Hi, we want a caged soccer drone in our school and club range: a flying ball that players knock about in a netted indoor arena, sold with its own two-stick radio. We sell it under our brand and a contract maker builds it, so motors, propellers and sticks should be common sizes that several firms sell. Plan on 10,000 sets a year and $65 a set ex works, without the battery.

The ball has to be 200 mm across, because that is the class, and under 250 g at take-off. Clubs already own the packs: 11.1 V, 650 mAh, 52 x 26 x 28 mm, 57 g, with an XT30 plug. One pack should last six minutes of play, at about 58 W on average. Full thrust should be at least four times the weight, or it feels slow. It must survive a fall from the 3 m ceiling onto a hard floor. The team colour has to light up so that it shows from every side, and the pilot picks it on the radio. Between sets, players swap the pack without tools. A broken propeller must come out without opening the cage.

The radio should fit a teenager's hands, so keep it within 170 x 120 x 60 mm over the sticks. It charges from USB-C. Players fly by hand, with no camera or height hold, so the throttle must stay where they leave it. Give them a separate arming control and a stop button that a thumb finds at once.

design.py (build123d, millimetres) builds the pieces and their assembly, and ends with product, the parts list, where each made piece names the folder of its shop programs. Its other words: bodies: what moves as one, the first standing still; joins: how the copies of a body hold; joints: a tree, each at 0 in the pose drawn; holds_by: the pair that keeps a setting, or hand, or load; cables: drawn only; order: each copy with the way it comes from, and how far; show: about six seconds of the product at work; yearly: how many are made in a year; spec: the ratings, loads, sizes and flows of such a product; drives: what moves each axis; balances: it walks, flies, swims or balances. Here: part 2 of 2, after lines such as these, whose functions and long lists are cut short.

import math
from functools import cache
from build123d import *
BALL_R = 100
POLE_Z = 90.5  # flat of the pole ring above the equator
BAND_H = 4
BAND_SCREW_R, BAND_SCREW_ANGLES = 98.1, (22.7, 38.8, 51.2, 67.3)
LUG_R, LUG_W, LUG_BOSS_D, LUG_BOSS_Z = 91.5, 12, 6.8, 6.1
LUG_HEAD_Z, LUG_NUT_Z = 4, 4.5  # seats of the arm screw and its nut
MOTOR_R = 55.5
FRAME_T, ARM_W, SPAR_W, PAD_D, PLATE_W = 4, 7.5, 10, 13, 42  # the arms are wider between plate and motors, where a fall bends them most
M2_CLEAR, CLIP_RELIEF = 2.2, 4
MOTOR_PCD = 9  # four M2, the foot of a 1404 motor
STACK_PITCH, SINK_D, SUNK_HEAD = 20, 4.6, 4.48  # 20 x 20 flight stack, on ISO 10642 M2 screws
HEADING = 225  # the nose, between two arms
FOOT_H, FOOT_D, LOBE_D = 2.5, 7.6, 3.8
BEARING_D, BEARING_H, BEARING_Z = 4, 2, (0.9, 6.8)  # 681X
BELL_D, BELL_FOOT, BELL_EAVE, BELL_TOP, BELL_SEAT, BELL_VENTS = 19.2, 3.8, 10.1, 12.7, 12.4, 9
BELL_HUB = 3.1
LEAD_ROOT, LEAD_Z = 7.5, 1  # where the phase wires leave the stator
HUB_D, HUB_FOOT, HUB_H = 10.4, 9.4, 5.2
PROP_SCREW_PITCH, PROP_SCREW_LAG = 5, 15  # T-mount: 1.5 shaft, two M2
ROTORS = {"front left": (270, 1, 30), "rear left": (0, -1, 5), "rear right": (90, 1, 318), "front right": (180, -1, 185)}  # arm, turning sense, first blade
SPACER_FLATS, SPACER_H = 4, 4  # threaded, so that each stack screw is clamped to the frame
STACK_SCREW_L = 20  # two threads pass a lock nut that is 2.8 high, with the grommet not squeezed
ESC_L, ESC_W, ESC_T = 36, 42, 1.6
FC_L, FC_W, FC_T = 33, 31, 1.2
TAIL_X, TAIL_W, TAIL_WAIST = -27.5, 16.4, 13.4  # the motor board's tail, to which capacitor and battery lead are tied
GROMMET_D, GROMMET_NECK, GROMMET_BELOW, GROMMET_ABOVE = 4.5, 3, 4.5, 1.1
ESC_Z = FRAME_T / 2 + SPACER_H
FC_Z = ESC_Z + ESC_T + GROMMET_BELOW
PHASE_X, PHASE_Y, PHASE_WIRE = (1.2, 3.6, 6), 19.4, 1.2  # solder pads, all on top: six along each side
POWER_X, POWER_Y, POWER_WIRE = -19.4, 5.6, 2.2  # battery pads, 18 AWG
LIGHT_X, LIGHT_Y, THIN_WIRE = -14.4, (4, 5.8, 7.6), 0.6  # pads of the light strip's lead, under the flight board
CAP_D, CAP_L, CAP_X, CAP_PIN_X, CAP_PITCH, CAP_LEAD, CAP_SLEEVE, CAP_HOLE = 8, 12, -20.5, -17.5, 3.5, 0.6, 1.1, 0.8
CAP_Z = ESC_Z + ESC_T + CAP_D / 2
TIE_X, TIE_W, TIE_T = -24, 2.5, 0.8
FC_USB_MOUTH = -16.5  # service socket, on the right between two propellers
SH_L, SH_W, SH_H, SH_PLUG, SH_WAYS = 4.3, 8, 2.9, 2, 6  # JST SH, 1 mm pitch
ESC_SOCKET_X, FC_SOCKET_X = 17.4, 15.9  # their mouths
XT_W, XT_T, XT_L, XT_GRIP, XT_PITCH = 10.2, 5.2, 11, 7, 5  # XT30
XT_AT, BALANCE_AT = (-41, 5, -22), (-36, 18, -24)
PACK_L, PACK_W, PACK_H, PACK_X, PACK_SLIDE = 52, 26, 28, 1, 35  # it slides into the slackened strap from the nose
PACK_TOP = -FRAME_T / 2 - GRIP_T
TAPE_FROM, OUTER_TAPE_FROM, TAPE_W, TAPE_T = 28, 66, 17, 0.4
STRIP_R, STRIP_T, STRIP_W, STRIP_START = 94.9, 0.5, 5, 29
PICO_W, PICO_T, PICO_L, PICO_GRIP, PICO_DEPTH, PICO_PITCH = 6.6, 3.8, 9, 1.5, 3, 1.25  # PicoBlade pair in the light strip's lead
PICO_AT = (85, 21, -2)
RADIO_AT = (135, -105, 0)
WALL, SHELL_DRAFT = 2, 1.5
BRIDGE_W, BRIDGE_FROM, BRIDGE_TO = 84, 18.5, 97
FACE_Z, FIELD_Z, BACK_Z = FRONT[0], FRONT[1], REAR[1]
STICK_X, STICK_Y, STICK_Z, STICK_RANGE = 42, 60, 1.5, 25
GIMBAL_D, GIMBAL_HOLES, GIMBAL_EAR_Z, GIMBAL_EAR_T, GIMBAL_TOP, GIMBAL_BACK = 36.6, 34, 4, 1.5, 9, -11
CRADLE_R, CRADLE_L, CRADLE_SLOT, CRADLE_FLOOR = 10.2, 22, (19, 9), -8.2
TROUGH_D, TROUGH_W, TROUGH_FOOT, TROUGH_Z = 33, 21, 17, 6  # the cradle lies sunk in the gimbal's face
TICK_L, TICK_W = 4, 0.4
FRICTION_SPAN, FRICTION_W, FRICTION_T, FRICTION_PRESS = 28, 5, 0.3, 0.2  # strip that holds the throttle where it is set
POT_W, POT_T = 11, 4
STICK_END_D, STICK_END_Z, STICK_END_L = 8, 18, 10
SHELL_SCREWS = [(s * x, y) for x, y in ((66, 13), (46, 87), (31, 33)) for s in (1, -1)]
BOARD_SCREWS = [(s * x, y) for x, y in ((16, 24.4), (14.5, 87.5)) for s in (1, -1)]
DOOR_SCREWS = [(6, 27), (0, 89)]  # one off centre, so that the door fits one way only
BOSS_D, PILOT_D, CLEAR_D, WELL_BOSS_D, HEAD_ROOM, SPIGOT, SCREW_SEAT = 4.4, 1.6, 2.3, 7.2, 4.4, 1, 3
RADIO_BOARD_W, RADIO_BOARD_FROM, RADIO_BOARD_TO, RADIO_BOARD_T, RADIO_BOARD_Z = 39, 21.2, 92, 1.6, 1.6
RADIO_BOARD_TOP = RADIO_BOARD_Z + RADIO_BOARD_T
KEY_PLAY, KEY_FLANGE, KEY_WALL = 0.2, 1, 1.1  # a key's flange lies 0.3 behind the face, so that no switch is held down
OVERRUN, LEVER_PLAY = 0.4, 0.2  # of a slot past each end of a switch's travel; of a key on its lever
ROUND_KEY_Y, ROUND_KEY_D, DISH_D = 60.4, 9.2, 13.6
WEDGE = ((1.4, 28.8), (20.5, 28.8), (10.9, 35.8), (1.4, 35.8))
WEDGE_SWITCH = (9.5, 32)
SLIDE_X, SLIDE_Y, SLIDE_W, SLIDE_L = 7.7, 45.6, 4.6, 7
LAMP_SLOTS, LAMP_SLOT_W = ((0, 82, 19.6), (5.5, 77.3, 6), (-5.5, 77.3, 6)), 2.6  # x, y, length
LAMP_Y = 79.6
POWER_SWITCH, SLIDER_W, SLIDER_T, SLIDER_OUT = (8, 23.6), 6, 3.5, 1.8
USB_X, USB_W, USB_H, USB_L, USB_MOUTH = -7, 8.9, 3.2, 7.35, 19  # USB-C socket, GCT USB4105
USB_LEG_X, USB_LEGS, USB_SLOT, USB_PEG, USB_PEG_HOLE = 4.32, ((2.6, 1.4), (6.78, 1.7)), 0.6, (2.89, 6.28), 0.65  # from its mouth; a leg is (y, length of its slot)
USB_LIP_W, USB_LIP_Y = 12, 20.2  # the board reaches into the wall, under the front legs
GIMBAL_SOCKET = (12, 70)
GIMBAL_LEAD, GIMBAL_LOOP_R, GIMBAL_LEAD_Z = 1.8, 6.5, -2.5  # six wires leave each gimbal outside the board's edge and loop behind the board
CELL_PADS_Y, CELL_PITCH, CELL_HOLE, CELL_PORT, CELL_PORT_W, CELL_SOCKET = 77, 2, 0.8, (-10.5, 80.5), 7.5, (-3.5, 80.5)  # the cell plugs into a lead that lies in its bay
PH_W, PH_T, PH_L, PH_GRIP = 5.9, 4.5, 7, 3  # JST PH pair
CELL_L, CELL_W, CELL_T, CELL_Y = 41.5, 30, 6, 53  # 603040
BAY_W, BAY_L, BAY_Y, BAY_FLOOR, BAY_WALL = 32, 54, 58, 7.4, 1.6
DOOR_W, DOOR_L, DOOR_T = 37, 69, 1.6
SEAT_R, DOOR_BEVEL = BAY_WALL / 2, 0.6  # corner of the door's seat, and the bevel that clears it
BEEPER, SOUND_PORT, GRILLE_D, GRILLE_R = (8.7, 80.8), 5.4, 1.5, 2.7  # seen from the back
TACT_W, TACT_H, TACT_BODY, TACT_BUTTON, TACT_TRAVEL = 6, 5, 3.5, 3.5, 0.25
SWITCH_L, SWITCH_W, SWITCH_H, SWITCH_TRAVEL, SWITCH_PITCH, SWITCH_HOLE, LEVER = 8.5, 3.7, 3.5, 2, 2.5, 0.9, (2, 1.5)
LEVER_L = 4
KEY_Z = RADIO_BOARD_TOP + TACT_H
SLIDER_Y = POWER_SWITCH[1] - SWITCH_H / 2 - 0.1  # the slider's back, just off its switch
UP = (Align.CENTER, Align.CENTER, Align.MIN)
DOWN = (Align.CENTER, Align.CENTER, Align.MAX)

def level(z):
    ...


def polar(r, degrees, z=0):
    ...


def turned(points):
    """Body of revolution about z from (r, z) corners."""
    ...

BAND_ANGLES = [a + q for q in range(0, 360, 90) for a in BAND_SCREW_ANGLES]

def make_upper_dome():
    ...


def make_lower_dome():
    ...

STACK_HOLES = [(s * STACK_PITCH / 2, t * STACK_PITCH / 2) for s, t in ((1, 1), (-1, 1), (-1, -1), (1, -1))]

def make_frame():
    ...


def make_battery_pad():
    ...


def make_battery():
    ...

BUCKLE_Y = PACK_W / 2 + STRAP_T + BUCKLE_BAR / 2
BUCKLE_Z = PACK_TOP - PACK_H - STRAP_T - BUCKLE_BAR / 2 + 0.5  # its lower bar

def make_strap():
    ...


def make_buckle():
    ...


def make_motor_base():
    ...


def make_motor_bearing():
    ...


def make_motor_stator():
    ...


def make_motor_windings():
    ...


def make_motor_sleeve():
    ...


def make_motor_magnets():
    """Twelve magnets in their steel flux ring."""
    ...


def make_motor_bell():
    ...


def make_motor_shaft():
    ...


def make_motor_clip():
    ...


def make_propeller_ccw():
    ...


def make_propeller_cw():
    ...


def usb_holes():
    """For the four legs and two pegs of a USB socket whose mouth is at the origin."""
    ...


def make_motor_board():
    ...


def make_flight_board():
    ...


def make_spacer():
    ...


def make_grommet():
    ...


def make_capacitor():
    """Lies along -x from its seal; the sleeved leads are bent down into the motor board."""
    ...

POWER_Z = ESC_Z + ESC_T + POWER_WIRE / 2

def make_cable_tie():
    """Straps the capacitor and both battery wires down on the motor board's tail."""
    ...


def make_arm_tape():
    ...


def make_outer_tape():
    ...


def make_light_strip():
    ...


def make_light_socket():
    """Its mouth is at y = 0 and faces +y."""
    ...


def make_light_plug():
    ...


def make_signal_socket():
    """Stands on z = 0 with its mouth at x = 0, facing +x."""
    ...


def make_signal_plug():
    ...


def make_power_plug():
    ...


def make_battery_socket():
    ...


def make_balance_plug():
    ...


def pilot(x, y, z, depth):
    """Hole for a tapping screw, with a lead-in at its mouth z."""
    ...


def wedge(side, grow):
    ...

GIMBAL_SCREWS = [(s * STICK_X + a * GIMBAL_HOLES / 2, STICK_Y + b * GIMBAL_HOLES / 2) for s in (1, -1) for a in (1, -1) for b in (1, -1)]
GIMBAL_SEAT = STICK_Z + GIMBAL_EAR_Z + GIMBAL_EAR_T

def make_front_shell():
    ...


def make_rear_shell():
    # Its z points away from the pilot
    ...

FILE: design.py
def door_holes():
    with BuildSketch() as holes:
        with Locations(*[(x, y - BAY_Y) for x, y in DOOR_SCREWS]):
            Circle(CLEAR_D / 2)
        with Locations((BEEPER[0], BEEPER[1] - BAY_Y)):
            Circle(GRILLE_D / 2)
            with PolarLocations(GRILLE_R, 6):
                Circle(GRILLE_D / 2)
    return holes.sketch


def make_cell_door():
    with BuildPart() as door:
        with BuildSketch():
            RectangleRounded(DOOR_W, DOOR_L, 3)
            add(door_holes(), mode=Mode.SUBTRACT)
        extrude(amount=DOOR_T)
        chamfer(door.faces().sort_by(Axis.Z)[-1].outer_wire().edges(), 0.3)
        chamfer(door.faces().sort_by(Axis.Z)[0].outer_wire().edges(), DOOR_BEVEL)
    return door.part


# ======== Radio keys; each stands on z = 0
KEY_H = FIELD_Z + 1 - KEY_Z


def make_round_key():
    r = ROUND_KEY_D / 2
    with BuildPart() as key:
        with BuildSketch(Plane.XZ) as section:
            Polygon((0, 0), (1.1, 0), (1.15, KEY_H - 1.4), (r - KEY_WALL - 0.05, KEY_H - 1.4), (r - KEY_WALL, 0), (r + 1, 0), (r + 1, KEY_FLANGE), (r, KEY_FLANGE), (r - 0.05, KEY_H - 0.3),
                    (2.8, KEY_H), (2.3, KEY_H + 0.8), (0, KEY_H + 0.8), align=None)
            fillet(section.vertices().sort_by_distance((r, KEY_H))[0], 0.7)
        revolve(axis=Axis.Z)
        with BuildSketch(level(KEY_H + 0.4)):
            RectangleRounded(2.2, 2.6, 0.6)  # thumb dimple
        extrude(amount=1, mode=Mode.SUBTRACT)
    return key.part


def wedge_key(side):
    with BuildPart() as key:
        extrude(wedge(side, 0), amount=KEY_H, taper=1)
        fillet(key.faces().sort_by(Axis.Z)[-1].edges(), 0.5)
        extrude(wedge(side, 0.9), amount=KEY_FLANGE)
        with BuildSketch() as hollow:
            Polygon(*[(side * x, y) for x, y in WEDGE[::side]], align=None)
            offset(amount=-KEY_WALL, kind=Kind.INTERSECTION)
            fillet(hollow.vertices(), 0.7)
            with Locations((side * WEDGE_SWITCH[0], WEDGE_SWITCH[1])):
                Rectangle(1.4, 10, mode=Mode.SUBTRACT)  # the rib that presses the switch
        extrude(amount=KEY_H - 1.3, mode=Mode.SUBTRACT)
    return key.part


def make_right_key():
    return wedge_key(1)


def make_left_key():
    with BuildPart() as key:
        add(wedge_key(1))
        mirror(about=Plane.YZ, mode=Mode.REPLACE)
    return key.part


def make_slide_key():
    with BuildPart() as key:
        with BuildSketch():
            RectangleRounded(SLIDE_W, SLIDE_L, 1.2)
        extrude(amount=KEY_H + 0.6, taper=1)
        fillet(key.faces().sort_by(Axis.Z)[-1].edges(), 0.6)
        with BuildSketch(level(KEY_H + 0.4)):
            RectangleRounded(SLIDE_W - 2.4, SLIDE_L - 2.6, 0.6)  # thumb dimple
        extrude(amount=1, mode=Mode.SUBTRACT)
        with BuildSketch():
            RectangleRounded(SLIDE_W + 2, SLIDE_L + 2 * SWITCH_TRAVEL + 2, 1)  # shutter, which keeps the key behind its slot
        extrude(amount=KEY_FLANGE)
        Box(LEVER[1] + LEVER_PLAY, LEVER[0] + LEVER_PLAY, SWITCH_H + LEVER_L - TACT_H, align=UP, mode=Mode.SUBTRACT)
    return key.part


def make_power_slider():
    with BuildPart() as slider:
        with BuildSketch():
            RectangleRounded(SLIDER_W, SLIDER_T, 0.8)
        extrude(amount=SLIDER_Y - BRIDGE_FROM + SLIDER_OUT, taper=0.6)
        fillet(slider.faces().sort_by(Axis.Z)[-1].edges(), 0.5)
        with BuildSketch():
            RectangleRounded(SLIDER_W + 2 * SWITCH_TRAVEL + 1, SLIDER_T - 0.6, 0.8)  # flange, which keeps the slider behind the wall
        extrude(amount=KEY_FLANGE)
        Box(LEVER[0] + LEVER_PLAY, LEVER[1] + LEVER_PLAY, LEVER_L, align=UP, mode=Mode.SUBTRACT)
    return slider.part


def make_lamp_window():
    with BuildPart() as lens:
        with BuildSketch():
            RectangleRounded(22, 9.6, 1.5)
        extrude(amount=-1.3)
        with BuildSketch():
            for x, y, length in LAMP_SLOTS:
                with Locations((x, y - LAMP_Y)):
                    SlotOverall(length - 0.3, LAMP_SLOT_W - 0.3)
        extrude(amount=WALL - 0.2, taper=1)
    return lens.part


def make_radio_board():
    with BuildPart() as board:
        with BuildSketch() as outline:
            with Locations((0, (RADIO_BOARD_FROM + RADIO_BOARD_TO) / 2)):
                RectangleRounded(RADIO_BOARD_W, RADIO_BOARD_TO - RADIO_BOARD_FROM, 2)
            with Locations((USB_X, USB_LIP_Y)):
                Trapezoid(USB_LIP_W + 2 * (RADIO_BOARD_FROM - USB_LIP_Y), RADIO_BOARD_FROM - USB_LIP_Y, 45, rotation=180, align=(Align.CENTER, Align.MAX))
            fillet(outline.vertices().filter_by(lambda v: v.Y < RADIO_BOARD_FROM + 0.1 and abs(v.X - USB_X) < USB_LIP_W / 2 + 2), 1)
            with Locations((USB_X, USB_MOUTH)):
                add(usb_holes(), mode=Mode.SUBTRACT)
            with Locations(*[(s * CELL_PITCH / 2, CELL_PADS_Y) for s in (1, -1)]):
                Circle(CELL_HOLE / 2, mode=Mode.SUBTRACT)
            with Locations(*BOARD_SCREWS):
                Circle(M2_CLEAR / 2, mode=Mode.SUBTRACT)
            for k in (-1, 0, 1):
                with Locations((SLIDE_X, SLIDE_Y + k * SWITCH_PITCH), (-SLIDE_X, SLIDE_Y + k * SWITCH_PITCH), (POWER_SWITCH[0] + k * SWITCH_PITCH, POWER_SWITCH[1])):
                    Circle(SWITCH_HOLE / 2, mode=Mode.SUBTRACT)
        extrude(amount=RADIO_BOARD_T)
    return board.part


# ======== Bought parts of the radio
FRICTION_SCREWS = [(0, s * FRICTION_SPAN / 2) for s in (1, -1)]


def make_gimbal_housing():
    """The origin is where the stick's two axes cross."""
    with BuildPart() as trough:
        with BuildSketch(Plane.YZ):
            Polygon((TROUGH_FOOT / 2, TROUGH_Z), (TROUGH_W / 2, GIMBAL_TOP), (-TROUGH_W / 2, GIMBAL_TOP), (-TROUGH_FOOT / 2, TROUGH_Z), align=None)
        extrude(amount=TROUGH_D / 2, both=True)
        Cylinder(TROUGH_D / 2, GIMBAL_TOP, align=UP, mode=Mode.INTERSECT)
    with BuildPart() as covers:  # over the cradle's two pivots
        with BuildSketch():
            Polygon((CRADLE_L / 2, 0), (TROUGH_D / 2 + 0.5, 0), (TROUGH_D / 2 + 0.5, GIMBAL_TOP - 0.5), (CRADLE_L / 2, CRADLE_R), align=None)
            mirror(about=Plane.YZ)
        revolve(axis=Axis.X)
        Cylinder(TROUGH_D / 2 + 0.3, 2 * CRADLE_R, align=UP, mode=Mode.INTERSECT)
    with BuildPart() as housing:
        with Locations((0, 0, GIMBAL_BACK)):
            Cylinder(GIMBAL_D / 2, GIMBAL_TOP - GIMBAL_BACK, align=UP)
        add(trough.part, mode=Mode.SUBTRACT)
        add(covers.part)
        with Locations(*[(0, s * (TROUGH_W + TICK_L) / 2, GIMBAL_TOP) for s in (1, -1)]):
            Box(TICK_W, TICK_L + 0.4, 0.6, mode=Mode.SUBTRACT)
        with BuildSketch(level(GIMBAL_EAR_Z)):
            RectangleRounded(GIMBAL_HOLES + 5, GIMBAL_HOLES + 5, 2.5)
            with GridLocations(GIMBAL_HOLES, GIMBAL_HOLES, 2, 2):
                Circle(CLEAR_D / 2, mode=Mode.SUBTRACT)
        extrude(amount=GIMBAL_EAR_T)
        with Locations((-GIMBAL_D / 2 - POT_T / 2 + 1, 0, -2)):
            Box(POT_T + 2, POT_W, POT_W)  # potentiometer and terminal board
        Cylinder(CRADLE_R + 0.3, CRADLE_L + 0.6, rotation=(0, 90, 0), mode=Mode.SUBTRACT)
        Cylinder(2.05, CRADLE_L + 6.4, rotation=(0, 90, 0), mode=Mode.SUBTRACT)
        Box(CRADLE_L + 0.6, 2 * CRADLE_R, -GIMBAL_BACK, align=DOWN, mode=Mode.SUBTRACT)
        add([pilot(x, y, GIMBAL_BACK, 7) for x, y in FRICTION_SCREWS], mode=Mode.SUBTRACT)
    return housing.part


def make_gimbal_cradle():
    with BuildPart() as cradle:
        Cylinder(CRADLE_R, CRADLE_L, rotation=(0, 90, 0))
        chamfer(cradle.edges().filter_by(GeomType.CIRCLE), 0.2)
        Cylinder(2, CRADLE_L + 6, rotation=(0, 90, 0))
        with BuildSketch(level(CRADLE_FLOOR)):
            RectangleRounded(*CRADLE_SLOT, 1.5)
        extrude(amount=CRADLE_R - CRADLE_FLOOR, mode=Mode.SUBTRACT)
        Cylinder(1.55, 14.4, rotation=(90, 0, 0), mode=Mode.SUBTRACT)
    return cradle.part


def make_friction_strip():
    """Screwed across the back of the housing; its bow presses on the cradle."""
    end, foot, crown = FRICTION_SPAN / 2 + 2.5, CRADLE_R - 0.5, FRICTION_PRESS - CRADLE_R
    face = [(-end, GIMBAL_BACK), (-foot, GIMBAL_BACK), (-2, crown), (2, crown), (foot, GIMBAL_BACK), (end, GIMBAL_BACK)]
    with BuildPart() as strip:
        with BuildSketch(Plane.YZ):
            Polygon(*[(y, z - FRICTION_T) for y, z in face], *face[::-1], align=None)
        extrude(amount=FRICTION_W / 2, both=True)
        with Locations(*[(x, y, GIMBAL_BACK) for x, y in FRICTION_SCREWS]):
            Cylinder(CLEAR_D / 2, 2, mode=Mode.SUBTRACT)
    return strip.part


def make_gimbal_stick():
    with BuildPart() as stick:
        Cylinder(7.5, CRADLE_SLOT[1] - 0.6, rotation=(90, 0, 0))
        with Locations(*[Location((0, y, 0), (90, 0, 0)) for y in (2.5, -2.5)]):
            Torus(7.6, 0.4, mode=Mode.SUBTRACT)
        Cylinder(1.5, 14, rotation=(90, 0, 0))
        Cylinder(1.5, STICK_END_Z + 6, align=UP)
    return stick.part


def make_stick_end():
    r = STICK_END_D / 2
    with BuildPart() as end:
        add(turned([(0, 7), (1.5, 7), (1.5, 0), (r - 1, 0), (r, 1.5), (r, STICK_END_L - 0.5), (r - 0.5, STICK_END_L), (1.2, STICK_END_L - 1), (0, STICK_END_L - 1)]))
        with BuildSketch(level(2)):
            with PolarLocations(r + 0.15, 24):
                Rectangle(0.6, 0.6, rotation=45)  # knurl
        extrude(amount=STICK_END_L - 3.5, mode=Mode.SUBTRACT)
        with BuildSketch(level(STICK_END_L - 1.1)):
            with PolarLocations(r - 0.8, 12):
                Rectangle(2.4, 0.6)  # crown
        extrude(amount=2, mode=Mode.SUBTRACT)
    return end.part


def make_push_switch():
    with BuildPart() as body:
        Box(TACT_W, TACT_W, TACT_BODY, align=UP)
        with GridLocations(7.4, 4.5, 2, 2):
            Box(1.6, 0.7, 0.3, align=UP)
        with Locations((0, 0, TACT_BODY)):
            Cylinder(TACT_BUTTON / 2 + 0.1, 2.6, mode=Mode.SUBTRACT)
    return body.part


def make_push_button():
    with BuildPart() as button:
        with Locations((0, 0, TACT_H)):
            Cylinder(TACT_BUTTON / 2, TACT_H - TACT_BODY + 0.8, align=DOWN)
        chamfer(button.faces().sort_by(Axis.Z)[-1].edges(), 0.15)
    return button.part


def slide_switch(turn):
    with BuildPart() as body:
        with Locations(Location((0, 0, (SWITCH_W if turn else SWITCH_H) / 2), (turn, 0, 0))):
            Box(SWITCH_L, SWITCH_W, SWITCH_H)
            with Locations((0, 0, SWITCH_H / 2)):
                Box(LEVER[0] + SWITCH_TRAVEL + 0.2, LEVER[1] + 0.2, 2, mode=Mode.SUBTRACT)
        with Locations(*[(k * SWITCH_PITCH, 0, -1.2) for k in (-1, 0, 1)]):
            Box(0.6, 0.4, 4)
    return body.part


def switch_lever(turn):
    """At the -x end of its travel."""
    with BuildPart() as lever:
        with Locations(Location((-SWITCH_TRAVEL / 2, 0, (SWITCH_W if turn else SWITCH_H) / 2), (turn, 0, 0))):
            with Locations((0, 0, SWITCH_H / 2 - 0.95)):
                Box(*LEVER, LEVER_L + 0.95, align=UP)
    return lever.part


def make_mode_switch():
    return slide_switch(0)


def make_mode_lever():
    return switch_lever(0)


def make_power_switch():
    return slide_switch(90)


def make_power_lever():
    return switch_lever(90)


def make_usb_socket():
    with BuildPart() as socket:
        with BuildSketch(Plane.XZ):
            with Locations((0, USB_H / 2)):
                RectangleRounded(USB_W, USB_H, 1.3)
        extrude(amount=-USB_L)
        with BuildSketch(Plane.XZ):
            with Locations((0, USB_H / 2)):
                RectangleRounded(8.35, 2.55, 1.1)
                Rectangle(6.7, 0.7, mode=Mode.SUBTRACT)
        extrude(amount=-6.2, mode=Mode.SUBTRACT)
        for side in (1, -1):
            for y, length in USB_LEGS:
                with Locations((side * USB_LEG_X, y, USB_H / 2)):
                    Box(0.25, length - 0.6, USB_H / 2 + 1, align=DOWN)
            with Locations((side * USB_PEG[0], USB_PEG[1], 0.2)):
                Cylinder(0.25, 0.9, align=DOWN)
    return socket.part


def make_cell_socket():
    """Its lead leaves at z = 0."""
    with BuildPart() as socket:
        Box(PH_T, PH_W, PH_L, align=UP)
        with Locations((0, 0, PH_L)):
            Box(PH_T - 1, PH_W - 1, 4.5, align=DOWN, mode=Mode.SUBTRACT)
    return socket.part


def make_cell_plug():
    with BuildPart() as plug:
        with Locations((0, 0, PH_L)):
            Box(PH_T - 0.98, PH_W - 0.98, 4.5, align=DOWN)
            Box(PH_T - 0.1, PH_W - 0.1, PH_GRIP, align=UP)
    return plug.part


def make_radio_cell():
    with BuildPart() as cell:
        Box(CELL_W, CELL_L, CELL_T, align=UP)
        fillet(cell.edges().filter_by(Axis.Y), 1.8)
    return cell.part


# ======== Fasteners; a screw's origin is under its head, or on top of a countersunk one
def cap_screw(length):
    with BuildPart() as screw:
        add(turned([(0, -length), (0.75, -length), (1, 0.25 - length), (1, 0), (1.9, 0), (1.9, 1.8), (1.75, 2), (0, 2)]))
        with BuildSketch(level(0.9)):
            RegularPolygon(0.75, 6, major_radius=False)
        extrude(amount=2, mode=Mode.SUBTRACT)
    return screw.part


def tapping_screw(d, length):
    head, high, point = 1.9 * d, 0.83 * d, 0.8 * d
    with BuildPart() as screw:
        with BuildSketch(Plane.XZ) as section:
            Polygon((0, -length), (d / 2 - point / 2, -length), (d / 2, point - length), (d / 2, 0), (head / 2, 0), (head / 2, high), (0, high), align=None)
            fillet(section.vertices().sort_by_distance((head / 2, high))[0], 0.55 * high)
        revolve(axis=Axis.Z)
        with BuildSketch(level(0.45 * high)):
            Rectangle(0.55 * head, 0.13 * head)
            Rectangle(0.13 * head, 0.55 * head)
        extrude(amount=high, mode=Mode.SUBTRACT)
    return screw.part


def make_motor_screw():
    return cap_screw(6)


def make_propeller_screw():
    return cap_screw(8)


def make_arm_screw():
    return cap_screw(12)


def make_stack_screw():
    with BuildPart() as screw:
        add(turned([(0, -STACK_SCREW_L), (0.8, -STACK_SCREW_L), (1, 0.2 - STACK_SCREW_L), (1, 1 - SUNK_HEAD / 2), (SUNK_HEAD / 2, 0), (0, 0)]))
        with BuildSketch():
            RegularPolygon(0.65, 6, major_radius=False)
        extrude(amount=-0.9, mode=Mode.SUBTRACT)
    return screw.part


def make_band_screw():
    return tapping_screw(1.4, 8)


def make_shell_screw():
    return tapping_screw(2, 8)


def make_radio_screw():
    return tapping_screw(2, 6)


def make_lock_nut():
    with BuildPart() as nut:
        with BuildSketch():
            RegularPolygon(2, 6, major_radius=False)
        extrude(amount=1.6)
        with Locations((0, 0, 1.6)):
            Cone(1.9, 1.6, 0.6, align=UP)
        Cylinder(1, 2.2, align=UP, mode=Mode.SUBTRACT)
    return nut.part


# ======== Places
FLIP = Rot(180, 0, 0)
BALL = Pos(0, 0, POLE_Z)
CRAFT = BALL * Rot(0, 0, HEADING)
ARMS = [BALL * Rot(0, 0, arm) for arm, _, _ in ROTORS.values()]
MOTORS = [arm * Pos(MOTOR_R, 0, FRAME_T / 2) for arm in ARMS]
PROPS = [motor * Pos(0, 0, BELL_TOP) * Rot(0, 0, blade - arm) for motor, (arm, _, blade) in zip(MOTORS, ROTORS.values())]
BELLS = [motor * Rot(0, 0, blade - arm - sense * PROP_SCREW_LAG) for motor, (arm, sense, blade) in zip(MOTORS, ROTORS.values())]
STACK = [CRAFT * Pos(x, y) for x, y in STACK_HOLES]
BALANCE = CRAFT * Pos(*BALANCE_AT) * Rot(0, 0, -35) * Rot(0, 30, 0)
RADIO = Pos(*RADIO_AT) * Rot(90, 0, 0)
BACK = RADIO * Rot(0, 180, 0)
ON_BOARD = RADIO * Pos(0, 0, RADIO_BOARD_TOP)
UNDER_BOARD = lambda x, y, turn=0: RADIO * Pos(x, y, RADIO_BOARD_Z) * Rot(0, 0, turn) * Rot(0, 180, 0)
GIMBALS = [RADIO * Pos(s * STICK_X, STICK_Y, STICK_Z) * Rot(0, 0, 90 - 90 * s) for s in (1, -1)]
PUSHES = [ON_BOARD * Pos(0, ROUND_KEY_Y), *[ON_BOARD * Pos(s * WEDGE_SWITCH[0], WEDGE_SWITCH[1]) for s in (1, -1)]]
MODES = [ON_BOARD * Pos(s * SLIDE_X, SLIDE_Y) * Rot(0, 0, 90) for s in (1, -1)]
LIGHT_PAIR = BALL * Pos(*PICO_AT)
CELL_PAIR = BACK * Pos(*CELL_SOCKET, BAY_FLOOR + PH_T / 2) * Rot(0, 90, 0)
SOCKETS = [CRAFT * Pos(ESC_SOCKET_X, 0, ESC_Z) * FLIP, CRAFT * Pos(FC_SOCKET_X, 0, FC_Z) * FLIP, *[UNDER_BOARD(s * GIMBAL_SOCKET[0], GIMBAL_SOCKET[1], 90) for s in (1, -1)]]

if __name__ == "__main__":
    base, bearing, stator, windings = make_motor_base(), make_motor_bearing(), make_motor_stator(), make_motor_windings()
    bell, magnets, shaft, clip, sleeve, usb = make_motor_bell(), make_motor_magnets(), make_motor_shaft(), make_motor_clip(), make_motor_sleeve(), make_usb_socket()
    ccw, cw, tape, spacer, grommet, nut = make_propeller_ccw(), make_propeller_cw(), make_arm_tape(), make_spacer(), make_grommet(), make_lock_nut()
    motor_screw, propeller_screw, arm_screw, stack_screw = make_motor_screw(), make_propeller_screw(), make_arm_screw(), make_stack_screw()
    band_screw, shell_screw, radio_screw, socket, plug = make_band_screw(), make_shell_screw(), make_radio_screw(), make_signal_socket(), make_signal_plug()
    housing, cradle, stick, stick_end = make_gimbal_housing(), make_gimbal_cradle(), make_gimbal_stick(), make_stick_end()
    push_switch, push_button, mode_switch, mode_lever, slide_key = make_push_switch(), make_push_button(), make_mode_switch(), make_mode_lever(), make_slide_key()
    assembly = Compound(children=[
        BALL * FLIP * make_lower_dome(),  # Lower dome-1
        BALL * make_upper_dome(),  # Upper dome-1
        *[BALL * Pos(polar(BAND_SCREW_R, a, BAND_H)) * band_screw for a in BAND_ANGLES],  # Band screw
        BALL * make_light_strip(),  # Light strip-1
        LIGHT_PAIR * make_light_plug(),  # Light plug-1
        LIGHT_PAIR * make_light_socket(),  # Light socket-1
        BALL * Pos(0, 0, FRAME_T / 2) * Rot(0, 0, 90) * FLIP * make_frame(),  # Frame-1
        *[arm * Pos(LUG_R, 0, LUG_HEAD_Z) * arm_screw for arm in ARMS],  # Arm screw
        *[arm * Pos(LUG_R, 0, -LUG_NUT_Z) * FLIP * nut for arm in ARMS],  # Lock nut
        *[arm * tape for arm in ARMS],  # Arm tape
        BALL * make_outer_tape(),  # Outer tape-1
        *[motor * base for motor in MOTORS],  # Motor base
        *[motor * Pos(0, 0, z) * bearing for motor in MOTORS for z in BEARING_Z],  # Motor bearing
        *[motor * stator for motor in MOTORS],  # Motor stator
        *[motor * windings for motor in MOTORS],  # Motor windings
        *[motor * sleeve for motor in MOTORS],  # Motor sleeve
        *[place * bell for place in BELLS],  # Motor bell
        *[place * magnets for place in BELLS],  # Motor magnets
        *[place * shaft for place in BELLS],  # Motor shaft
        *[place * clip for place in BELLS],  # Motor clip
        *[motor * Pos(polar(MOTOR_PCD / 2, a, -FRAME_T)) * FLIP * motor_screw for motor in MOTORS for a in range(45, 360, 90)],  # Motor screw
        *[place * ccw for place in PROPS[0::2]],  # Propeller CCW
        *[place * cw for place in PROPS[1::2]],  # Propeller CW
        *[place * Pos(s * PROP_SCREW_PITCH / 2, 0, BELL_TOP + HUB_H) * propeller_screw for place in BELLS for s in (1, -1)],  # Propeller screw
        *[place * Pos(0, 0, (SINK_D - SUNK_HEAD - FRAME_T) / 2) * FLIP * stack_screw for place in STACK],  # Stack screw
        *[place * Pos(0, 0, FRAME_T / 2) * spacer for place in STACK],  # Spacer
        CRAFT * Pos(0, 0, ESC_Z) * make_motor_board(),  # Motor board-1
        *[place * Pos(0, 0, ESC_Z + ESC_T) * grommet for place in STACK],  # Grommet
        CRAFT * Pos(0, 0, FC_Z) * make_flight_board(),  # Flight board-1
        *[place * Pos(0, 0, FC_Z + FC_T + GROMMET_ABOVE) * nut for place in STACK],  # Lock nut
        *[place * socket for place in SOCKETS],  # Signal socket
        *[place * plug for place in SOCKETS],  # Signal plug
        CRAFT * Pos(CAP_X, 0, CAP_Z) * make_capacitor(),  # Capacitor-1
        CRAFT * Pos(TIE_X, 0, 0) * make_cable_tie(),  # Cable tie-1
        CRAFT * Pos(*XT_AT) * make_power_plug(),  # Power plug-1
        CRAFT * Pos(0, 0, PACK_TOP) * make_battery_pad(),  # Battery pad-1
        CRAFT * Pos(PACK_X, 0, PACK_TOP) * make_battery(),  # Battery-1
        CRAFT * Pos(*XT_AT) * make_battery_socket(),  # Battery socket-1
        BALANCE * make_balance_plug(),  # Balance plug-1
        CRAFT * make_strap(),  # Strap-1
        CRAFT * Pos(0, BUCKLE_Y, BUCKLE_Z) * make_buckle(),  # Buckle-1
        RADIO * make_front_shell(),  # Front shell-1
        BACK * make_rear_shell(),  # Rear shell-1
        *[BACK * Pos(x, y, SCREW_SEAT) * shell_screw for x, y in SHELL_SCREWS],  # Shell screw
        *[place * housing for place in GIMBALS],  # Gimbal housing
        *[place * cradle for place in GIMBALS],  # Gimbal cradle
        *[place * stick for place in GIMBALS],  # Gimbal stick
        *[place * Pos(0, 0, STICK_END_Z) * stick_end for place in GIMBALS],  # Stick end
        *[RADIO * Pos(x, y, GIMBAL_SEAT - GIMBAL_EAR_T) * FLIP * radio_screw for x, y in GIMBAL_SCREWS],  # Radio screw
        RADIO * Pos(0, LAMP_Y, FIELD_Z - WALL) * make_lamp_window(),  # Lamp window-1
        RADIO * Pos(0, ROUND_KEY_Y, KEY_Z) * make_round_key(),  # Round key-1
        RADIO * Pos(0, 0, KEY_Z) * make_right_key(),  # Right key-1
        RADIO * Pos(0, 0, KEY_Z) * make_left_key(),  # Left key-1
        *[RADIO * Pos(s * SLIDE_X, SLIDE_Y - SWITCH_TRAVEL / 2, KEY_Z) * slide_key for s in (1, -1)],  # Slide key
        RADIO * Pos(0, 0, RADIO_BOARD_Z) * make_radio_board(),  # Radio board-1
        *[RADIO * Pos(x, y, RADIO_BOARD_Z) * FLIP * radio_screw for x, y in BOARD_SCREWS],  # Radio screw
        *[place * push_switch for place in PUSHES],  # Push switch
        *[place * push_button for place in PUSHES],  # Push button
        *[place * mode_switch for place in MODES],  # Mode switch
        *[place * mode_lever for place in MODES],  # Mode lever
        UNDER_BOARD(*POWER_SWITCH) * make_power_switch(),  # Power switch-1
        UNDER_BOARD(*POWER_SWITCH) * make_power_lever(),  # Power lever-1
        UNDER_BOARD(POWER_SWITCH[0] + SWITCH_TRAVEL / 2, SLIDER_Y) * Pos(0, 0, SWITCH_W / 2) * Rot(90, 0, 0) * make_power_slider(),  # Power slider-1
        UNDER_BOARD(USB_X, USB_MOUTH) * usb,  # USB socket-1
        CRAFT * Pos(0, FC_USB_MOUTH, FC_Z + FC_T) * usb,  # USB socket-2
        CELL_PAIR * make_cell_socket(),  # Cell socket-1
        CELL_PAIR * make_cell_plug(),  # Cell plug-1
        BACK * Pos(0, CELL_Y, BAY_FLOOR) * make_radio_cell(),  # Radio cell-1
        BACK * Pos(0, BAY_Y, BACK_Z - DOOR_T) * make_cell_door(),  # Cell door-1
        *[BACK * Pos(x, y, BACK_Z) * radio_screw for x, y in DOOR_SCREWS],  # Radio screw
        GIMBALS[1] * make_friction_strip(),  # Friction strip-1
        *[GIMBALS[1] * Pos(x, y, GIMBAL_BACK - FRICTION_T) * FLIP * radio_screw for x, y in FRICTION_SCREWS],  # Radio screw
    ])


# ======== The product
def copies(name, *numbers):
    return [f"{name}-{n}" for n in numbers]


def span(name, first, last):
    return copies(name, *range(first, last + 1))


def at(place, x=0, y=0, z=0):
    return [round(v, 3) for v in (place * Pos(x, y, z)).position]


def toward(place, x, y, z):
    return [round(v, 4) for v in ((place * Pos(x, y, z)).position - place.position).normalized()]


def cable(d, colour, *points):
    """Each point is (place, position, direction)."""
    return {"d": d, "finish": f"{colour} rubber", "through": [["ball", at(place, *p), toward(place, *way)] for place, p, way in points]}


def made(folder, material, finish):
    return {"folder": folder, "material": material, "finish": finish}


def bought(name, material, finish, grams, **more):
    return {"bought": name, "material": material, "finish": finish, "grams": grams, **more}


def tapped(places, z0, z1, d=2, pitch=0.4):
    return [{"male": False, "d": d, "pitch": pitch, "from": [p.X, p.Y, z0], "to": [p.X, p.Y, z1]} for p in places]


def put(names, way=None, travel=30, **more):
    return {"put": [names] if isinstance(names, str) else names, **({"from": way, "travel": travel} if way else {}), **more}

# Rails, all from the 3S pack (11.1 V, 12.6 V full, 75C = 49 A) through the XT30 plug, which is the hard disconnect:
#   VBAT 11.1 V, 4 A in hover and 27 A with all four motors at their capped top speed: 18 AWG pair to the motor board, with 470 uF across it;
#     as usual in flight there is no main fuse: a shunt in the return is read by all four motor processors, which cut back at the plug's 30 A
#   each motor, 12 A peak: its own processor, gate driver and three half bridges of 60 A switches on the motor board; three 24 AWG phase wires;
#     position from back-EMF, which also bounds the duty to 12 A and stops a blocked rotor; braking and reversing by the bridges
#   VBAT 0.5 A behind a 1 A fuse, ground and four DShot lines: six-way harness from the motor board to the flight board
#   5 V, 1.2 A: step-down converter on the flight board; three thin wires and a keyed plug to the light strip
#   3.3 V, 0.1 A: regulators on both boards, for processors, inertial sensor and 2.4 GHz receiver; for service the flight board's also runs from its USB-C socket, behind a TVS array
#     loss of signal, the radio's stop key or a ball that lies still or hangs in the net disarms the motors, and they arm only with the throttle down; there is no height hold, and at 3.5 V a cell lamps and beeper call the pilot down
#   radio: one 3.7 V cell with its protection board, 40 mA, through a plugged lead and the power switch; a six-way lead from each gimbal; charged at 0.3 A from USB-C
CABLES = []
for arm, (angle, _, _) in zip(ARMS, ROTORS.values()):
    nose, left = (math.copysign(1, v) for v in tuple(polar(1, angle - HEADING))[:2])
    for k, x in enumerate(PHASE_X):
        lane, z, pad_z = nose * left * (1 - k) * (PHASE_WIRE + 0.05), (FRAME_T + PHASE_WIRE) / 2 + 0.05, ESC_Z + ESC_T + PHASE_WIRE / 2
        CABLES.append(cable(PHASE_WIRE, "black", (arm, (MOTOR_R - LEAD_ROOT, lane, FRAME_T / 2 + LEAD_Z), (-1, 0, 0)), (arm, (TAPE_FROM + TAPE_W - 1, lane, z), (-1, 0, 0)), (arm, (TAPE_FROM + 0.5, lane, z), (-1, 0, 0)),
                            (CRAFT, (nose * (x + 7), left * (PHASE_Y + 4 - 2 * k), pad_z - 0.6), (-nose, 0.3 * left, 0.5)),
                            (CRAFT, (nose * x, left * PHASE_Y, pad_z), (-1.3 * nose, -left, -0.2))))
for side, colour in ((1, "red"), (-1, "black")):
    x, y, z = XT_AT[0], XT_AT[1] + side * XT_PITCH / 2, XT_AT[2]
    CABLES.append(cable(POWER_WIRE, colour, (CRAFT, (POWER_X, side * POWER_Y, POWER_Z), (-1, 0, 0)), (CRAFT, (TAIL_X, side * POWER_Y, POWER_Z), (-1, 0, 0)), (CRAFT, (x, y, z + XT_L), (0, 0, -1))))
    CABLES.append(cable(POWER_WIRE, colour, (CRAFT, (PACK_X - PACK_L / 2, y, PACK_TOP - PACK_H + 1.5), (-1, 0, -2.4)), (CRAFT, (x + 7.2, y, z - XT_GRIP - 7.2), (-1, 0, 0)), (CRAFT, (x, y, z - XT_GRIP), (0, 0, 1))))
for k, colour in enumerate(("black", "black", "black", "red")):
    CABLES.append(cable(0.9, colour, (CRAFT, (PACK_X - PACK_L / 2, 7.5 + k, PACK_TOP - PACK_H + 5.5), (-1, 0.3, 0.2)), (BALANCE, (0, 2.5 * k - 3.75, 0), (-1, 0, 0))))
for k, colour in enumerate(("red", "black", "blue", "green", "orange", "white")):
    y, low, high = (SH_WAYS - 1) / 2 - k, ESC_Z - SH_H / 2, FC_Z - SH_H / 2
    CABLES.append(cable(THIN_WIRE, colour, (CRAFT, (ESC_SOCKET_X + SH_PLUG, y, low), (1, 0, 0)), (CRAFT, (ESC_SOCKET_X + SH_PLUG + 3, y, (low + high) / 2), (0, 0, 1)), (CRAFT, (FC_SOCKET_X + SH_PLUG, y, high), (-1, 0, 0))))
for k, colour in enumerate(("black", "red", "yellow")):
    lane, under, way = (1 - k) * (THIN_WIRE + 0.05), -(FRAME_T + THIN_WIRE) / 2 - 0.05, (k - 1) * PICO_PITCH
    CABLES.append(cable(THIN_WIRE, colour, (BALL * Rot(0, 0, STRIP_START), (STRIP_R + STRIP_T / 2, 0, 1.5 * (1 - k)), (-0.3, -1, 0)), (LIGHT_PAIR, (way, PICO_GRIP, 0), (0, -1, 0))))
    CABLES.append(cable(THIN_WIRE, colour, (LIGHT_PAIR, (way, -PICO_L, 0), (0, -1, 0)), (BALL, (PICO_AT[0] - 0.7 * lane, 2 + 0.7 * lane, under), (-0.3, -1, 0)), (BALL, (OUTER_TAPE_FROM + TAPE_W - 0.5, lane, under), (-1, -0.1, 0)),
                        (BALL, (OUTER_TAPE_FROM, lane, under), (-1, 0, 0)), (BALL, (TAPE_FROM + TAPE_W, lane, under), (-1, 0, 0)), (BALL, (TAPE_FROM + 0.5, lane, under), (-1, 0, 0)),
                        (BALL, (24 + lane, 7.75 + lane, -1.5), (-0.1, 0.8, 1)), (CRAFT, (LIGHT_X - 5, LIGHT_Y[k] / 2 + 7.7, FC_Z - 3.5), (0.3, -0.4, 1)), (CRAFT, (LIGHT_X, LIGHT_Y[k], FC_Z - THIN_WIRE / 2), (1, -0.6, 0.1))))
for side, socket_place in zip((1, -1), SOCKETS[2:]):
    x, y, z = STICK_X - GIMBAL_D / 2 - POT_T / 2, STICK_Y - POT_W / 2, GIMBAL_LEAD_Z
    CABLES.append(cable(GIMBAL_LEAD, "grey", (socket_place, (SH_PLUG, 0, SH_H / 2), (1, 0, 0)), (RADIO, (side * (x - 2 * GIMBAL_LOOP_R), y, z), (0, -1, 0)),
                        (RADIO, (side * (x - GIMBAL_LOOP_R), y - GIMBAL_LOOP_R, z), (side, 0, 0)), (RADIO, (side * x, y, z), (0, 1, 0))))
for side, colour in ((1, "red"), (-1, "black")):
    y = side * CELL_PITCH / 2
    CABLES.append(cable(0.9, colour, (BACK, (CELL_W / 2 - 2.5 + y, CELL_Y + CELL_L / 2, BAY_FLOOR + CELL_T / 2), (0, 1, 0)), (CELL_PAIR, (0, y, PH_L + PH_GRIP), (0, 0, -1))))
    CABLES.append(cable(0.9, colour, (BACK, (y, CELL_PADS_Y, -RADIO_BOARD_Z), (0, 0, 1)), (BACK, (y, CELL_PADS_Y - 6, 3.5), (0, -1, 0)), (BACK, (CELL_PORT[0] / 2 - 1, CELL_PADS_Y - 18 - y, 3.5), (-1, 0, 0)),
                        (BACK, (CELL_PORT[0] - 1.5 - y, CELL_PADS_Y - 5, 3), (0, 1, 0)), (BACK, (CELL_PORT[0] - y / 2, CELL_PORT[1] + y / 2, BAY_FLOOR - 0.8), (0.3, 0.4, 1)), (CELL_PAIR, (0, y, 0), (0, 0, 1))))

MOTOR = "brushless outrunner motor 1404, 4600 KV, 11.1 V, 7 A steady and 12 A peak in its propeller's wash, shaft 1.5, N42SH magnets"
PROPELLER = "three-blade propeller 2840, 71 mm, T-mount for a 1.5 shaft"
GIMBAL = "two-axis stick gimbal with 5k potentiometers and centring springs, none on the throttle"
PACK = "lithium polymer battery pack 3S 11.1 V 650 mAh 75C with XT30 and balance plugs"
STRAP = "hook and loop battery strap 15 x 150 with buckle"
PUSH = "tactile switch 6 x 6 x 5, surface mount, 3.5 N"
MODE = "slide switch SPDT, 8.5 x 3.7, 2 mm travel, lever 4"
POWER = "slide switch SPDT, 8.5 x 3.7, 2 mm travel, lever 4, right angle"
CELL = "lithium polymer pouch cell 603040, 3.7 V, 700 mAh, with protection board and PH plug"
MOTOR_PARTS = lambda n: [f"Motor {part}-{n}" for part in ("base", "stator", "windings", "sleeve", "bell", "magnets", "shaft", "clip")] + copies("Motor bearing", 2 * n - 1, 2 * n)
PROP_NAMES = ["Propeller CCW-1", "Propeller CW-1", "Propeller CCW-2", "Propeller CW-2"]
HANDS = {"right": 1, "left": 2}
KEYS = {"round key": "Round key-1", "right key": "Right key-1", "left key": "Left key-1"}
ABOVE, BELOW, FACE, BEHIND, NOSE = [0, 0, 1], [0, 0, -1], [0, -1, 0], [0, 1, 0], toward(CRAFT, 1, 0, 0)

product = {
    "name": "Caged soccer drone with its radio",
    "yearly": 10000,
    "balances": True,
    "pieces": {
        "Lower dome": made("lower_dome", "PP", "white plastic"),
        "Upper dome": made("upper_dome", "PP", "white plastic"),
        "Frame": made("frame", "aluminium 7075-T6", "#1c1c1e anodised"),
        "Motor board": made("motor_board", "FR4", "black plastic"),
        "Flight board": made("flight_board", "FR4", "black plastic"),
        "Battery pad": made("battery_pad", "rubber CR", "black rubber"),
        "Front shell": made("front_shell", "ABS", "#ebe7e2 plastic"),
        "Rear shell": made("rear_shell", "ABS", "#ebe7e2 plastic"),
        "Cell door": made("cell_door", "ABS", "#ebe7e2 plastic"),
        "Round key": made("round_key", "ABS", "#ebe7e2 plastic"),
        "Right key": made("right_key", "ABS", "#ebe7e2 plastic"),
        "Left key": made("left_key", "ABS", "#ebe7e2 plastic"),
        "Slide key": made("slide_key", "ABS", "#ebe7e2 plastic"),
        "Power slider": made("power_slider", "ABS", "#ebe7e2 plastic"),
        "Lamp window": made("lamp_window", "PC", "#202226 plastic"),
        "Radio board": made("radio_board", "FR4", "green plastic"),
        "Motor base": bought(MOTOR, "aluminium 7075", "#0a96c8 anodised", 0.6, threads=tapped([polar(MOTOR_PCD / 2, a) for a in range(45, 360, 90)], 0, FOOT_H)),
        "Motor bearing": bought(MOTOR, "bearing steel", "steel", 0.12),
        "Motor stator": bought(MOTOR, "electrical steel", "dark grey steel", 2.0),
        "Motor windings": bought(MOTOR, "copper", "copper", 2.0),
        "Motor sleeve": bought(MOTOR, "polyolefin heat-shrink", "black plastic", 0.02),
        "Motor bell": bought(MOTOR, "aluminium 7075", "#0a96c8 anodised", 1.4, threads=tapped([polar(PROP_SCREW_PITCH / 2, a) for a in (0, 180)], BELL_TOP, BELL_TOP - BELL_HUB)),
        "Motor magnets": bought(MOTOR, "neodymium magnets in a steel ring", "nickel", 2.8),
        "Motor shaft": bought(MOTOR, "stainless steel 420", "steel", 0.23),
        "Motor clip": bought(MOTOR, "spring steel", "steel", 0.015),
        "Propeller CCW": bought(f"{PROPELLER}, anticlockwise", "pc", "#c8283c plastic", 1),
        "Propeller CW": bought(f"{PROPELLER}, clockwise", "pc", "#c8283c plastic", 1),
        "Light strip": bought("addressable RGB LED strip, 5 mm wide, 5 V 5 W, 33 lamps", "flexible circuit", "#b98a63 plastic", 3.5),
        "Light plug": bought("PicoBlade plug, 3 ways, 1 A", "pa6", "white plastic", 0.06),
        "Light socket": bought("PicoBlade wire-to-wire socket, 3 ways, 1 A", "pa6", "white plastic", 0.15),
        "Arm tape": bought("cloth harness tape, 17 mm wide", "fabric", "black fabric", 0.2),
        "Outer tape": bought("cloth harness tape, 17 mm wide", "fabric", "black fabric", 0.14),
        "Spacer": bought("hexagon standoff M2 x 4, female-female, 4 across flats, nylon", "pa6", "natural white nylon", 0.05, threads=tapped([Vector()], 0, SPACER_H)),
        "Grommet": bought("silicone soft-mount grommet M2 for a 3 mm hole", "silicone", "#e0c020 rubber", 0.1),
        "Signal socket": bought("JST SH socket, 6 ways, side entry, 1 A", "pa6", "white plastic", 0.12),
        "Signal plug": bought("JST SH plug, 6 ways, 1 A", "pa6", "white plastic", 0.08),
        "Capacitor": bought("low-ESR electrolytic capacitor 470 uF 25 V, 8 x 12, leads sleeved", "aluminium", "black plastic", 1.1),
        "Cable tie": bought("cable tie 2.5 mm, nylon", "pa6", "natural white nylon", 0.12),
        "Power plug": bought("XT30 plug, 30 A peak", "pa6", "#e8a020 plastic", 0.9),
        "Battery": bought(PACK, "foil pouches, lithium polymer", "#4a4e62 plastic", 55),
        "Battery socket": bought(PACK, "pa6", "#e8a020 plastic", 1.1),
        "Balance plug": bought(PACK, "pa6", "white plastic", 0.35),
        "Strap": bought(STRAP, "fabric", "black fabric", 1.8),
        "Buckle": bought(STRAP, "pom", "black plastic", 0.55),
        "Gimbal housing": bought(GIMBAL, "pom", "black plastic", 11),
        "Gimbal cradle": bought(GIMBAL, "pom", "#1a1a1a plastic", 4),
        "Gimbal stick": bought(GIMBAL, "pom and steel", "#2a2a2a plastic", 2.5),
        "Friction strip": bought("throttle friction strip, sold with the stick gimbal", "stainless spring steel 301", "steel", 0.37, flexible=True),
        "Stick end": bought(GIMBAL, "aluminium", "aluminium", 1),
        "Push switch": bought(PUSH, "pa6", "black plastic", 0.25),
        "Push button": bought(PUSH, "pom", "grey plastic", 0.034),
        "Mode switch": bought(MODE, "zinc steel", "zinc steel", 0.24),
        "Mode lever": bought(MODE, "pom", "black plastic", 0.02),
        "Power switch": bought(POWER, "zinc steel", "zinc steel", 0.24),
        "Power lever": bought(POWER, "pom", "black plastic", 0.02),
        "USB socket": bought("USB-C socket USB4105, 16 contacts, four through-hole legs, 5 V 3 A", "stainless steel", "steel", 0.5),
        "Cell socket": bought("JST PH wire-to-wire socket, 2 ways, 2 A", "pa6", "white plastic", 0.15),
        "Cell plug": bought(CELL, "pa6", "white plastic", 0.12),
        "Radio cell": bought(CELL, "foil pouch, lithium polymer", "silver foil", 14),
        "Motor screw": {"bought": "ISO4762 M2x6", "finish": "blackened steel"},
        "Propeller screw": {"bought": "ISO4762 M2x8", "finish": "blackened steel"},
        "Arm screw": {"bought": "ISO4762 M2x12", "finish": "blackened steel"},
        "Stack screw": {"bought": f"ISO10642 M2x{STACK_SCREW_L}", "finish": "zinc steel"},
        "Band screw": {"bought": "TAPPING 1.4x8", "finish": "nickel"},
        "Shell screw": {"bought": "TAPPING 2x8"},
        "Radio screw": {"bought": "TAPPING 2x6"},
        "Lock nut": {"bought": "ISO10511 M2"},
    },
    "bodies": {
        "ball": [],
        **{f"{name} rotor": [f"Motor {part}-{n}" for part in ("bell", "magnets", "shaft", "clip")] + [PROP_NAMES[n - 1]] + copies("Propeller screw", 2 * n - 1, 2 * n) for n, name in enumerate(ROTORS, 1)},
        **{f"{hand} cradle": [f"Gimbal cradle-{n}"] for hand, n in HANDS.items()},
        **{f"{hand} stick": [f"Gimbal stick-{n}", f"Stick end-{n}"] for hand, n in HANDS.items()},
        **{name: [key, f"Push button-{n}"] for n, (name, key) in enumerate(KEYS.items(), 1)},
        **{f"{hand} slide": [f"Slide key-{n}", f"Mode lever-{n}"] for hand, n in HANDS.items()},
        "power slide": ["Power slider-1", "Power lever-1"],
    },
    # The screws of motors and propellers carry a thread-locking patch, which is not listed
    "joins": [
        ["Battery pad-1", "Frame-1", "glue"], ["Strap-1", "Battery-1", "tie"], ["Cable tie-1", "Capacitor-1", "tie"], ["Cable tie-1", "Motor board-1", "tie"], ["Capacitor-1", "Motor board-1", "solder"],
        ["Power plug-1", "Battery socket-1", "press"], ["Light plug-1", "Light socket-1", "press"], ["USB socket-2", "Flight board-1", "solder"],
        *[[tape, "Frame-1", "glue"] for tape in span("Arm tape", 1, 4) + ["Outer tape-1"]],
        *[[nut, "Lower dome-1", "press"] for nut in span("Lock nut", 1, 4)],
        *[[f"Signal socket-{n}", board, "solder"] for n, board in enumerate(("Motor board-1", "Flight board-1", "Radio board-1", "Radio board-1"), 1)],
        *[[f"Signal plug-{n}", f"Signal socket-{n}", "press"] for n in range(1, 5)],
        *[[part, "Radio board-1", "solder"] for part in span("Push switch", 1, 3) + span("Mode switch", 1, 2) + ["Power switch-1", "USB socket-1"]],
        ["Cell plug-1", "Cell socket-1", "press"], ["Lamp window-1", "Front shell-1", "glue"], ["Radio cell-1", "Rear shell-1", "glue"],
    ],
    "joints": [
        *[{"name": name, "type": "hinge", "on": "ball", "moves": f"{name} rotor", "at": at(motor), "axis": ABOVE} for name, motor in zip(ROTORS, MOTORS)],
        *[{"name": name, "type": "hinge", "on": "ball", "moves": f"{hand} cradle", "at": at(GIMBALS[n - 1]), "axis": [-1, 0, 0], "range": [-STICK_RANGE, STICK_RANGE],
           "holds_by": hold} for name, (hand, n), hold in zip(("pitch", "throttle"), HANDS.items(), ("hand", ["Friction strip-1", "Gimbal cradle-2"]))],
        *[{"name": name, "type": "hinge", "on": f"{hand} cradle", "moves": f"{hand} stick", "at": at(GIMBALS[n - 1]), "axis": ABOVE, "range": [-STICK_RANGE, STICK_RANGE]} for name, (hand, n) in zip(("roll", "yaw"), HANDS.items())],
        *[{"name": name, "type": "slide", "on": "ball", "moves": body, "at": at(place, 0, 0, TACT_H), "axis": BEHIND, "range": [0, TACT_TRAVEL]} for name, body, place in zip(("stop", "right up", "speed"), KEYS, PUSHES)],
        *[{"name": name, "type": "slide", "on": "ball", "moves": f"{hand} slide", "at": at(place, 0, 0, SWITCH_H / 2), "axis": ABOVE, "range": [0, SWITCH_TRAVEL],
           "holds_by": [f"Mode lever-{n}", f"Mode switch-{n}"]} for name, (hand, n), place in zip(("colour", "arm"), HANDS.items(), MODES)],
        {"name": "power", "type": "slide", "on": "ball", "moves": "power slide", "at": at(UNDER_BOARD(*POWER_SWITCH), 0, 0, SWITCH_W / 2), "axis": [-1, 0, 0], "range": [0, SWITCH_TRAVEL]},
    ],
    # 2.08 mN m/A at 7 A steady and 12 A peak; hover takes 3.4 mN m, the top speed of 36,000 rpm 15
    "drives": [{"joint": name, "by": [f"Motor stator-{n}", f"Motor bell-{n}"], "rated": 0.015, "peak": 0.025, "speed": 216000} for n, name in enumerate(ROTORS, 1)],
    "cables": CABLES,
    "order": [
        {"group": "motor board", "steps": [put("Motor board-1"), put("Signal socket-1", BELOW, 10), put("Capacitor-1", ABOVE, 10), put("Cable tie-1", in_place="tied")]},
        {"group": "flight board", "steps": [put("Flight board-1"), put("Signal socket-2", BELOW, 10), put("USB socket-2", ABOVE, 10), put(span("Grommet", 1, 4), BELOW, 12)]},
        # Battery lead and light lead come soldered to their boards; the twelve phase wires are soldered from above before the flight board goes on
        {"group": "quad", "steps": [
            put("Frame-1"), *[put(MOTOR_PARTS(n), ABOVE, 20) for n in range(1, 5)], put(span("Motor screw", 1, 16), BELOW, 10),
            put(span("Stack screw", 1, 4), BELOW, 25), put(span("Spacer", 1, 4), ABOVE, 22), put("Battery pad-1", BELOW, 10),
            put("Buckle-1", BELOW, 20), put("Strap-1", in_place="threaded"),
            put("@motor board", ABOVE, 22), put("Power plug-1", BELOW, 20), put("@flight board", ABOVE, 18), put("Light socket-1", BELOW, 10), put(span("Lock nut", 5, 8), ABOVE, 8), put(span("Signal plug", 1, 2), NOSE, 8),
            put(span("Arm tape", 1, 4) + ["Outer tape-1"], in_place="wound")]},
        put("Lower dome-1"), put(span("Lock nut", 1, 4), BELOW, 8), put("Light strip-1", ABOVE, 15), put("@quad", ABOVE, 40), put("Light plug-1", toward(LIGHT_PAIR, 0, 1, 0), 6), put("Upper dome-1", ABOVE, 60),
        put(span("Band screw", 1, 16), ABOVE, 12), put(span("Arm screw", 1, 4), ABOVE, 16),
        *[put(name, path=[[0, 0, 8], list(polar(-MOTOR_R, arm)), [0, 0, BALL_R]]) for name, (arm, _, _) in zip(PROP_NAMES, ROTORS.values())], put(span("Propeller screw", 1, 8), ABOVE, BALL_R),
        put("Battery-1", path=[[PACK_SLIDE * v for v in NOSE], [0, 0, -PACK_SLIDE], [-PACK_SLIDE * v for v in NOSE], [0, 0, -BALL_R]]),
        *[put(name, path=[[0, 0, -25], [20 * v for v in NOSE], [0, 0, -BALL_R]]) for name in ("Battery socket-1", "Balance plug-1")],
        {"group": "radio board", "steps": [
            put("Radio board-1"), *[put([f"Push switch-{n}", f"Push button-{n}"], FACE, 10) for n in (1, 2, 3)], *[put([f"Mode switch-{n}", f"Mode lever-{n}"], FACE, 10) for n in (1, 2)],
            put(["Power switch-1", "Power lever-1"], BEHIND, 10), put(["USB socket-1"] + span("Signal socket", 3, 4), BEHIND, 10),
            put("Power slider-1", BELOW, 10)]},
        # The board's lead is drawn out through the floor of the bay as the rear shell goes on; its socket is mated with the cell's plug outside, and both are laid in
        {"group": "cell plugs", "steps": [put("Cell socket-1"), put("Cell plug-1", toward(CELL_PAIR, 0, 0, 1), 8)]},
        {"group": "radio", "steps": [
            put("Front shell-1"), put(["Lamp window-1", *KEYS.values(), *span("Slide key", 1, 2)], BEHIND, 20),
            *[put([f"Gimbal housing-{n}", f"Gimbal cradle-{n}", f"Gimbal stick-{n}", f"Stick end-{n}"], BEHIND, 40) for n in (1, 2)], put(span("Radio screw", 1, 8), BEHIND, 25),
            put("Friction strip-1", BEHIND, 10), put(span("Radio screw", 15, 16), BEHIND, 12),
            put("@radio board", BEHIND, 30), put(span("Radio screw", 9, 12), BEHIND, 12), put(span("Signal plug", 3, 4), BELOW, 6),
            put("Rear shell-1", BEHIND, 30), put(span("Shell screw", 1, 6), BEHIND, 30), put("Radio cell-1", BEHIND, 20), put("@cell plugs", BEHIND, 25),
            put("Cell door-1", BEHIND, 12), put(span("Radio screw", 13, 14), BEHIND, 12)]},
        put("@radio", FACE, 60),
    ],
    "show": [
        {"move": {"power": SWITCH_TRAVEL, "throttle": -STICK_RANGE}, "seconds": 0.5},
        {"light": True, "seconds": 0.3},
        {"move": {"arm": SWITCH_TRAVEL, "colour": SWITCH_TRAVEL, "speed": TACT_TRAVEL}, "seconds": 0.4},
        {"move": {"speed": 0, "throttle": 5, **{name: 720 * sense for name, (_, sense, _) in ROTORS.items()}}, "seconds": 1.5},
        {"move": {"throttle": 20, "pitch": 22, "roll": -20, **{name: (1800 + 360 * name.startswith("rear")) * sense for name, (_, sense, _) in ROTORS.items()}}, "seconds": 1.5, "steady": True},
        {"move": {"pitch": 0, "roll": 0, "yaw": 22, **{name: (3240 + 360 * (sense < 0)) * sense for name, (_, sense, _) in ROTORS.items()}}, "seconds": 1.5, "steady": True},
        {"move": {"throttle": -STICK_RANGE, "yaw": 0, **{name: 3960 * sense for name, (_, sense, _) in ROTORS.items()}}, "seconds": 1},
    ],
    # The loads are one propeller's full thrust, and what battery and stack put on the frame in a fall from the arena's 3 m ceiling.
    "spec": {"grams": 169 + 57 + 150, "volts": 11.1, "watts": 58, "run_hours": 0.1,
             "loads": [{"on": "Propeller CCW-1", "newtons": 2.4, "way": ABOVE}, {"on": "Frame-1", "newtons": 178, "way": BELOW, "at": at(BALL)}]},
}
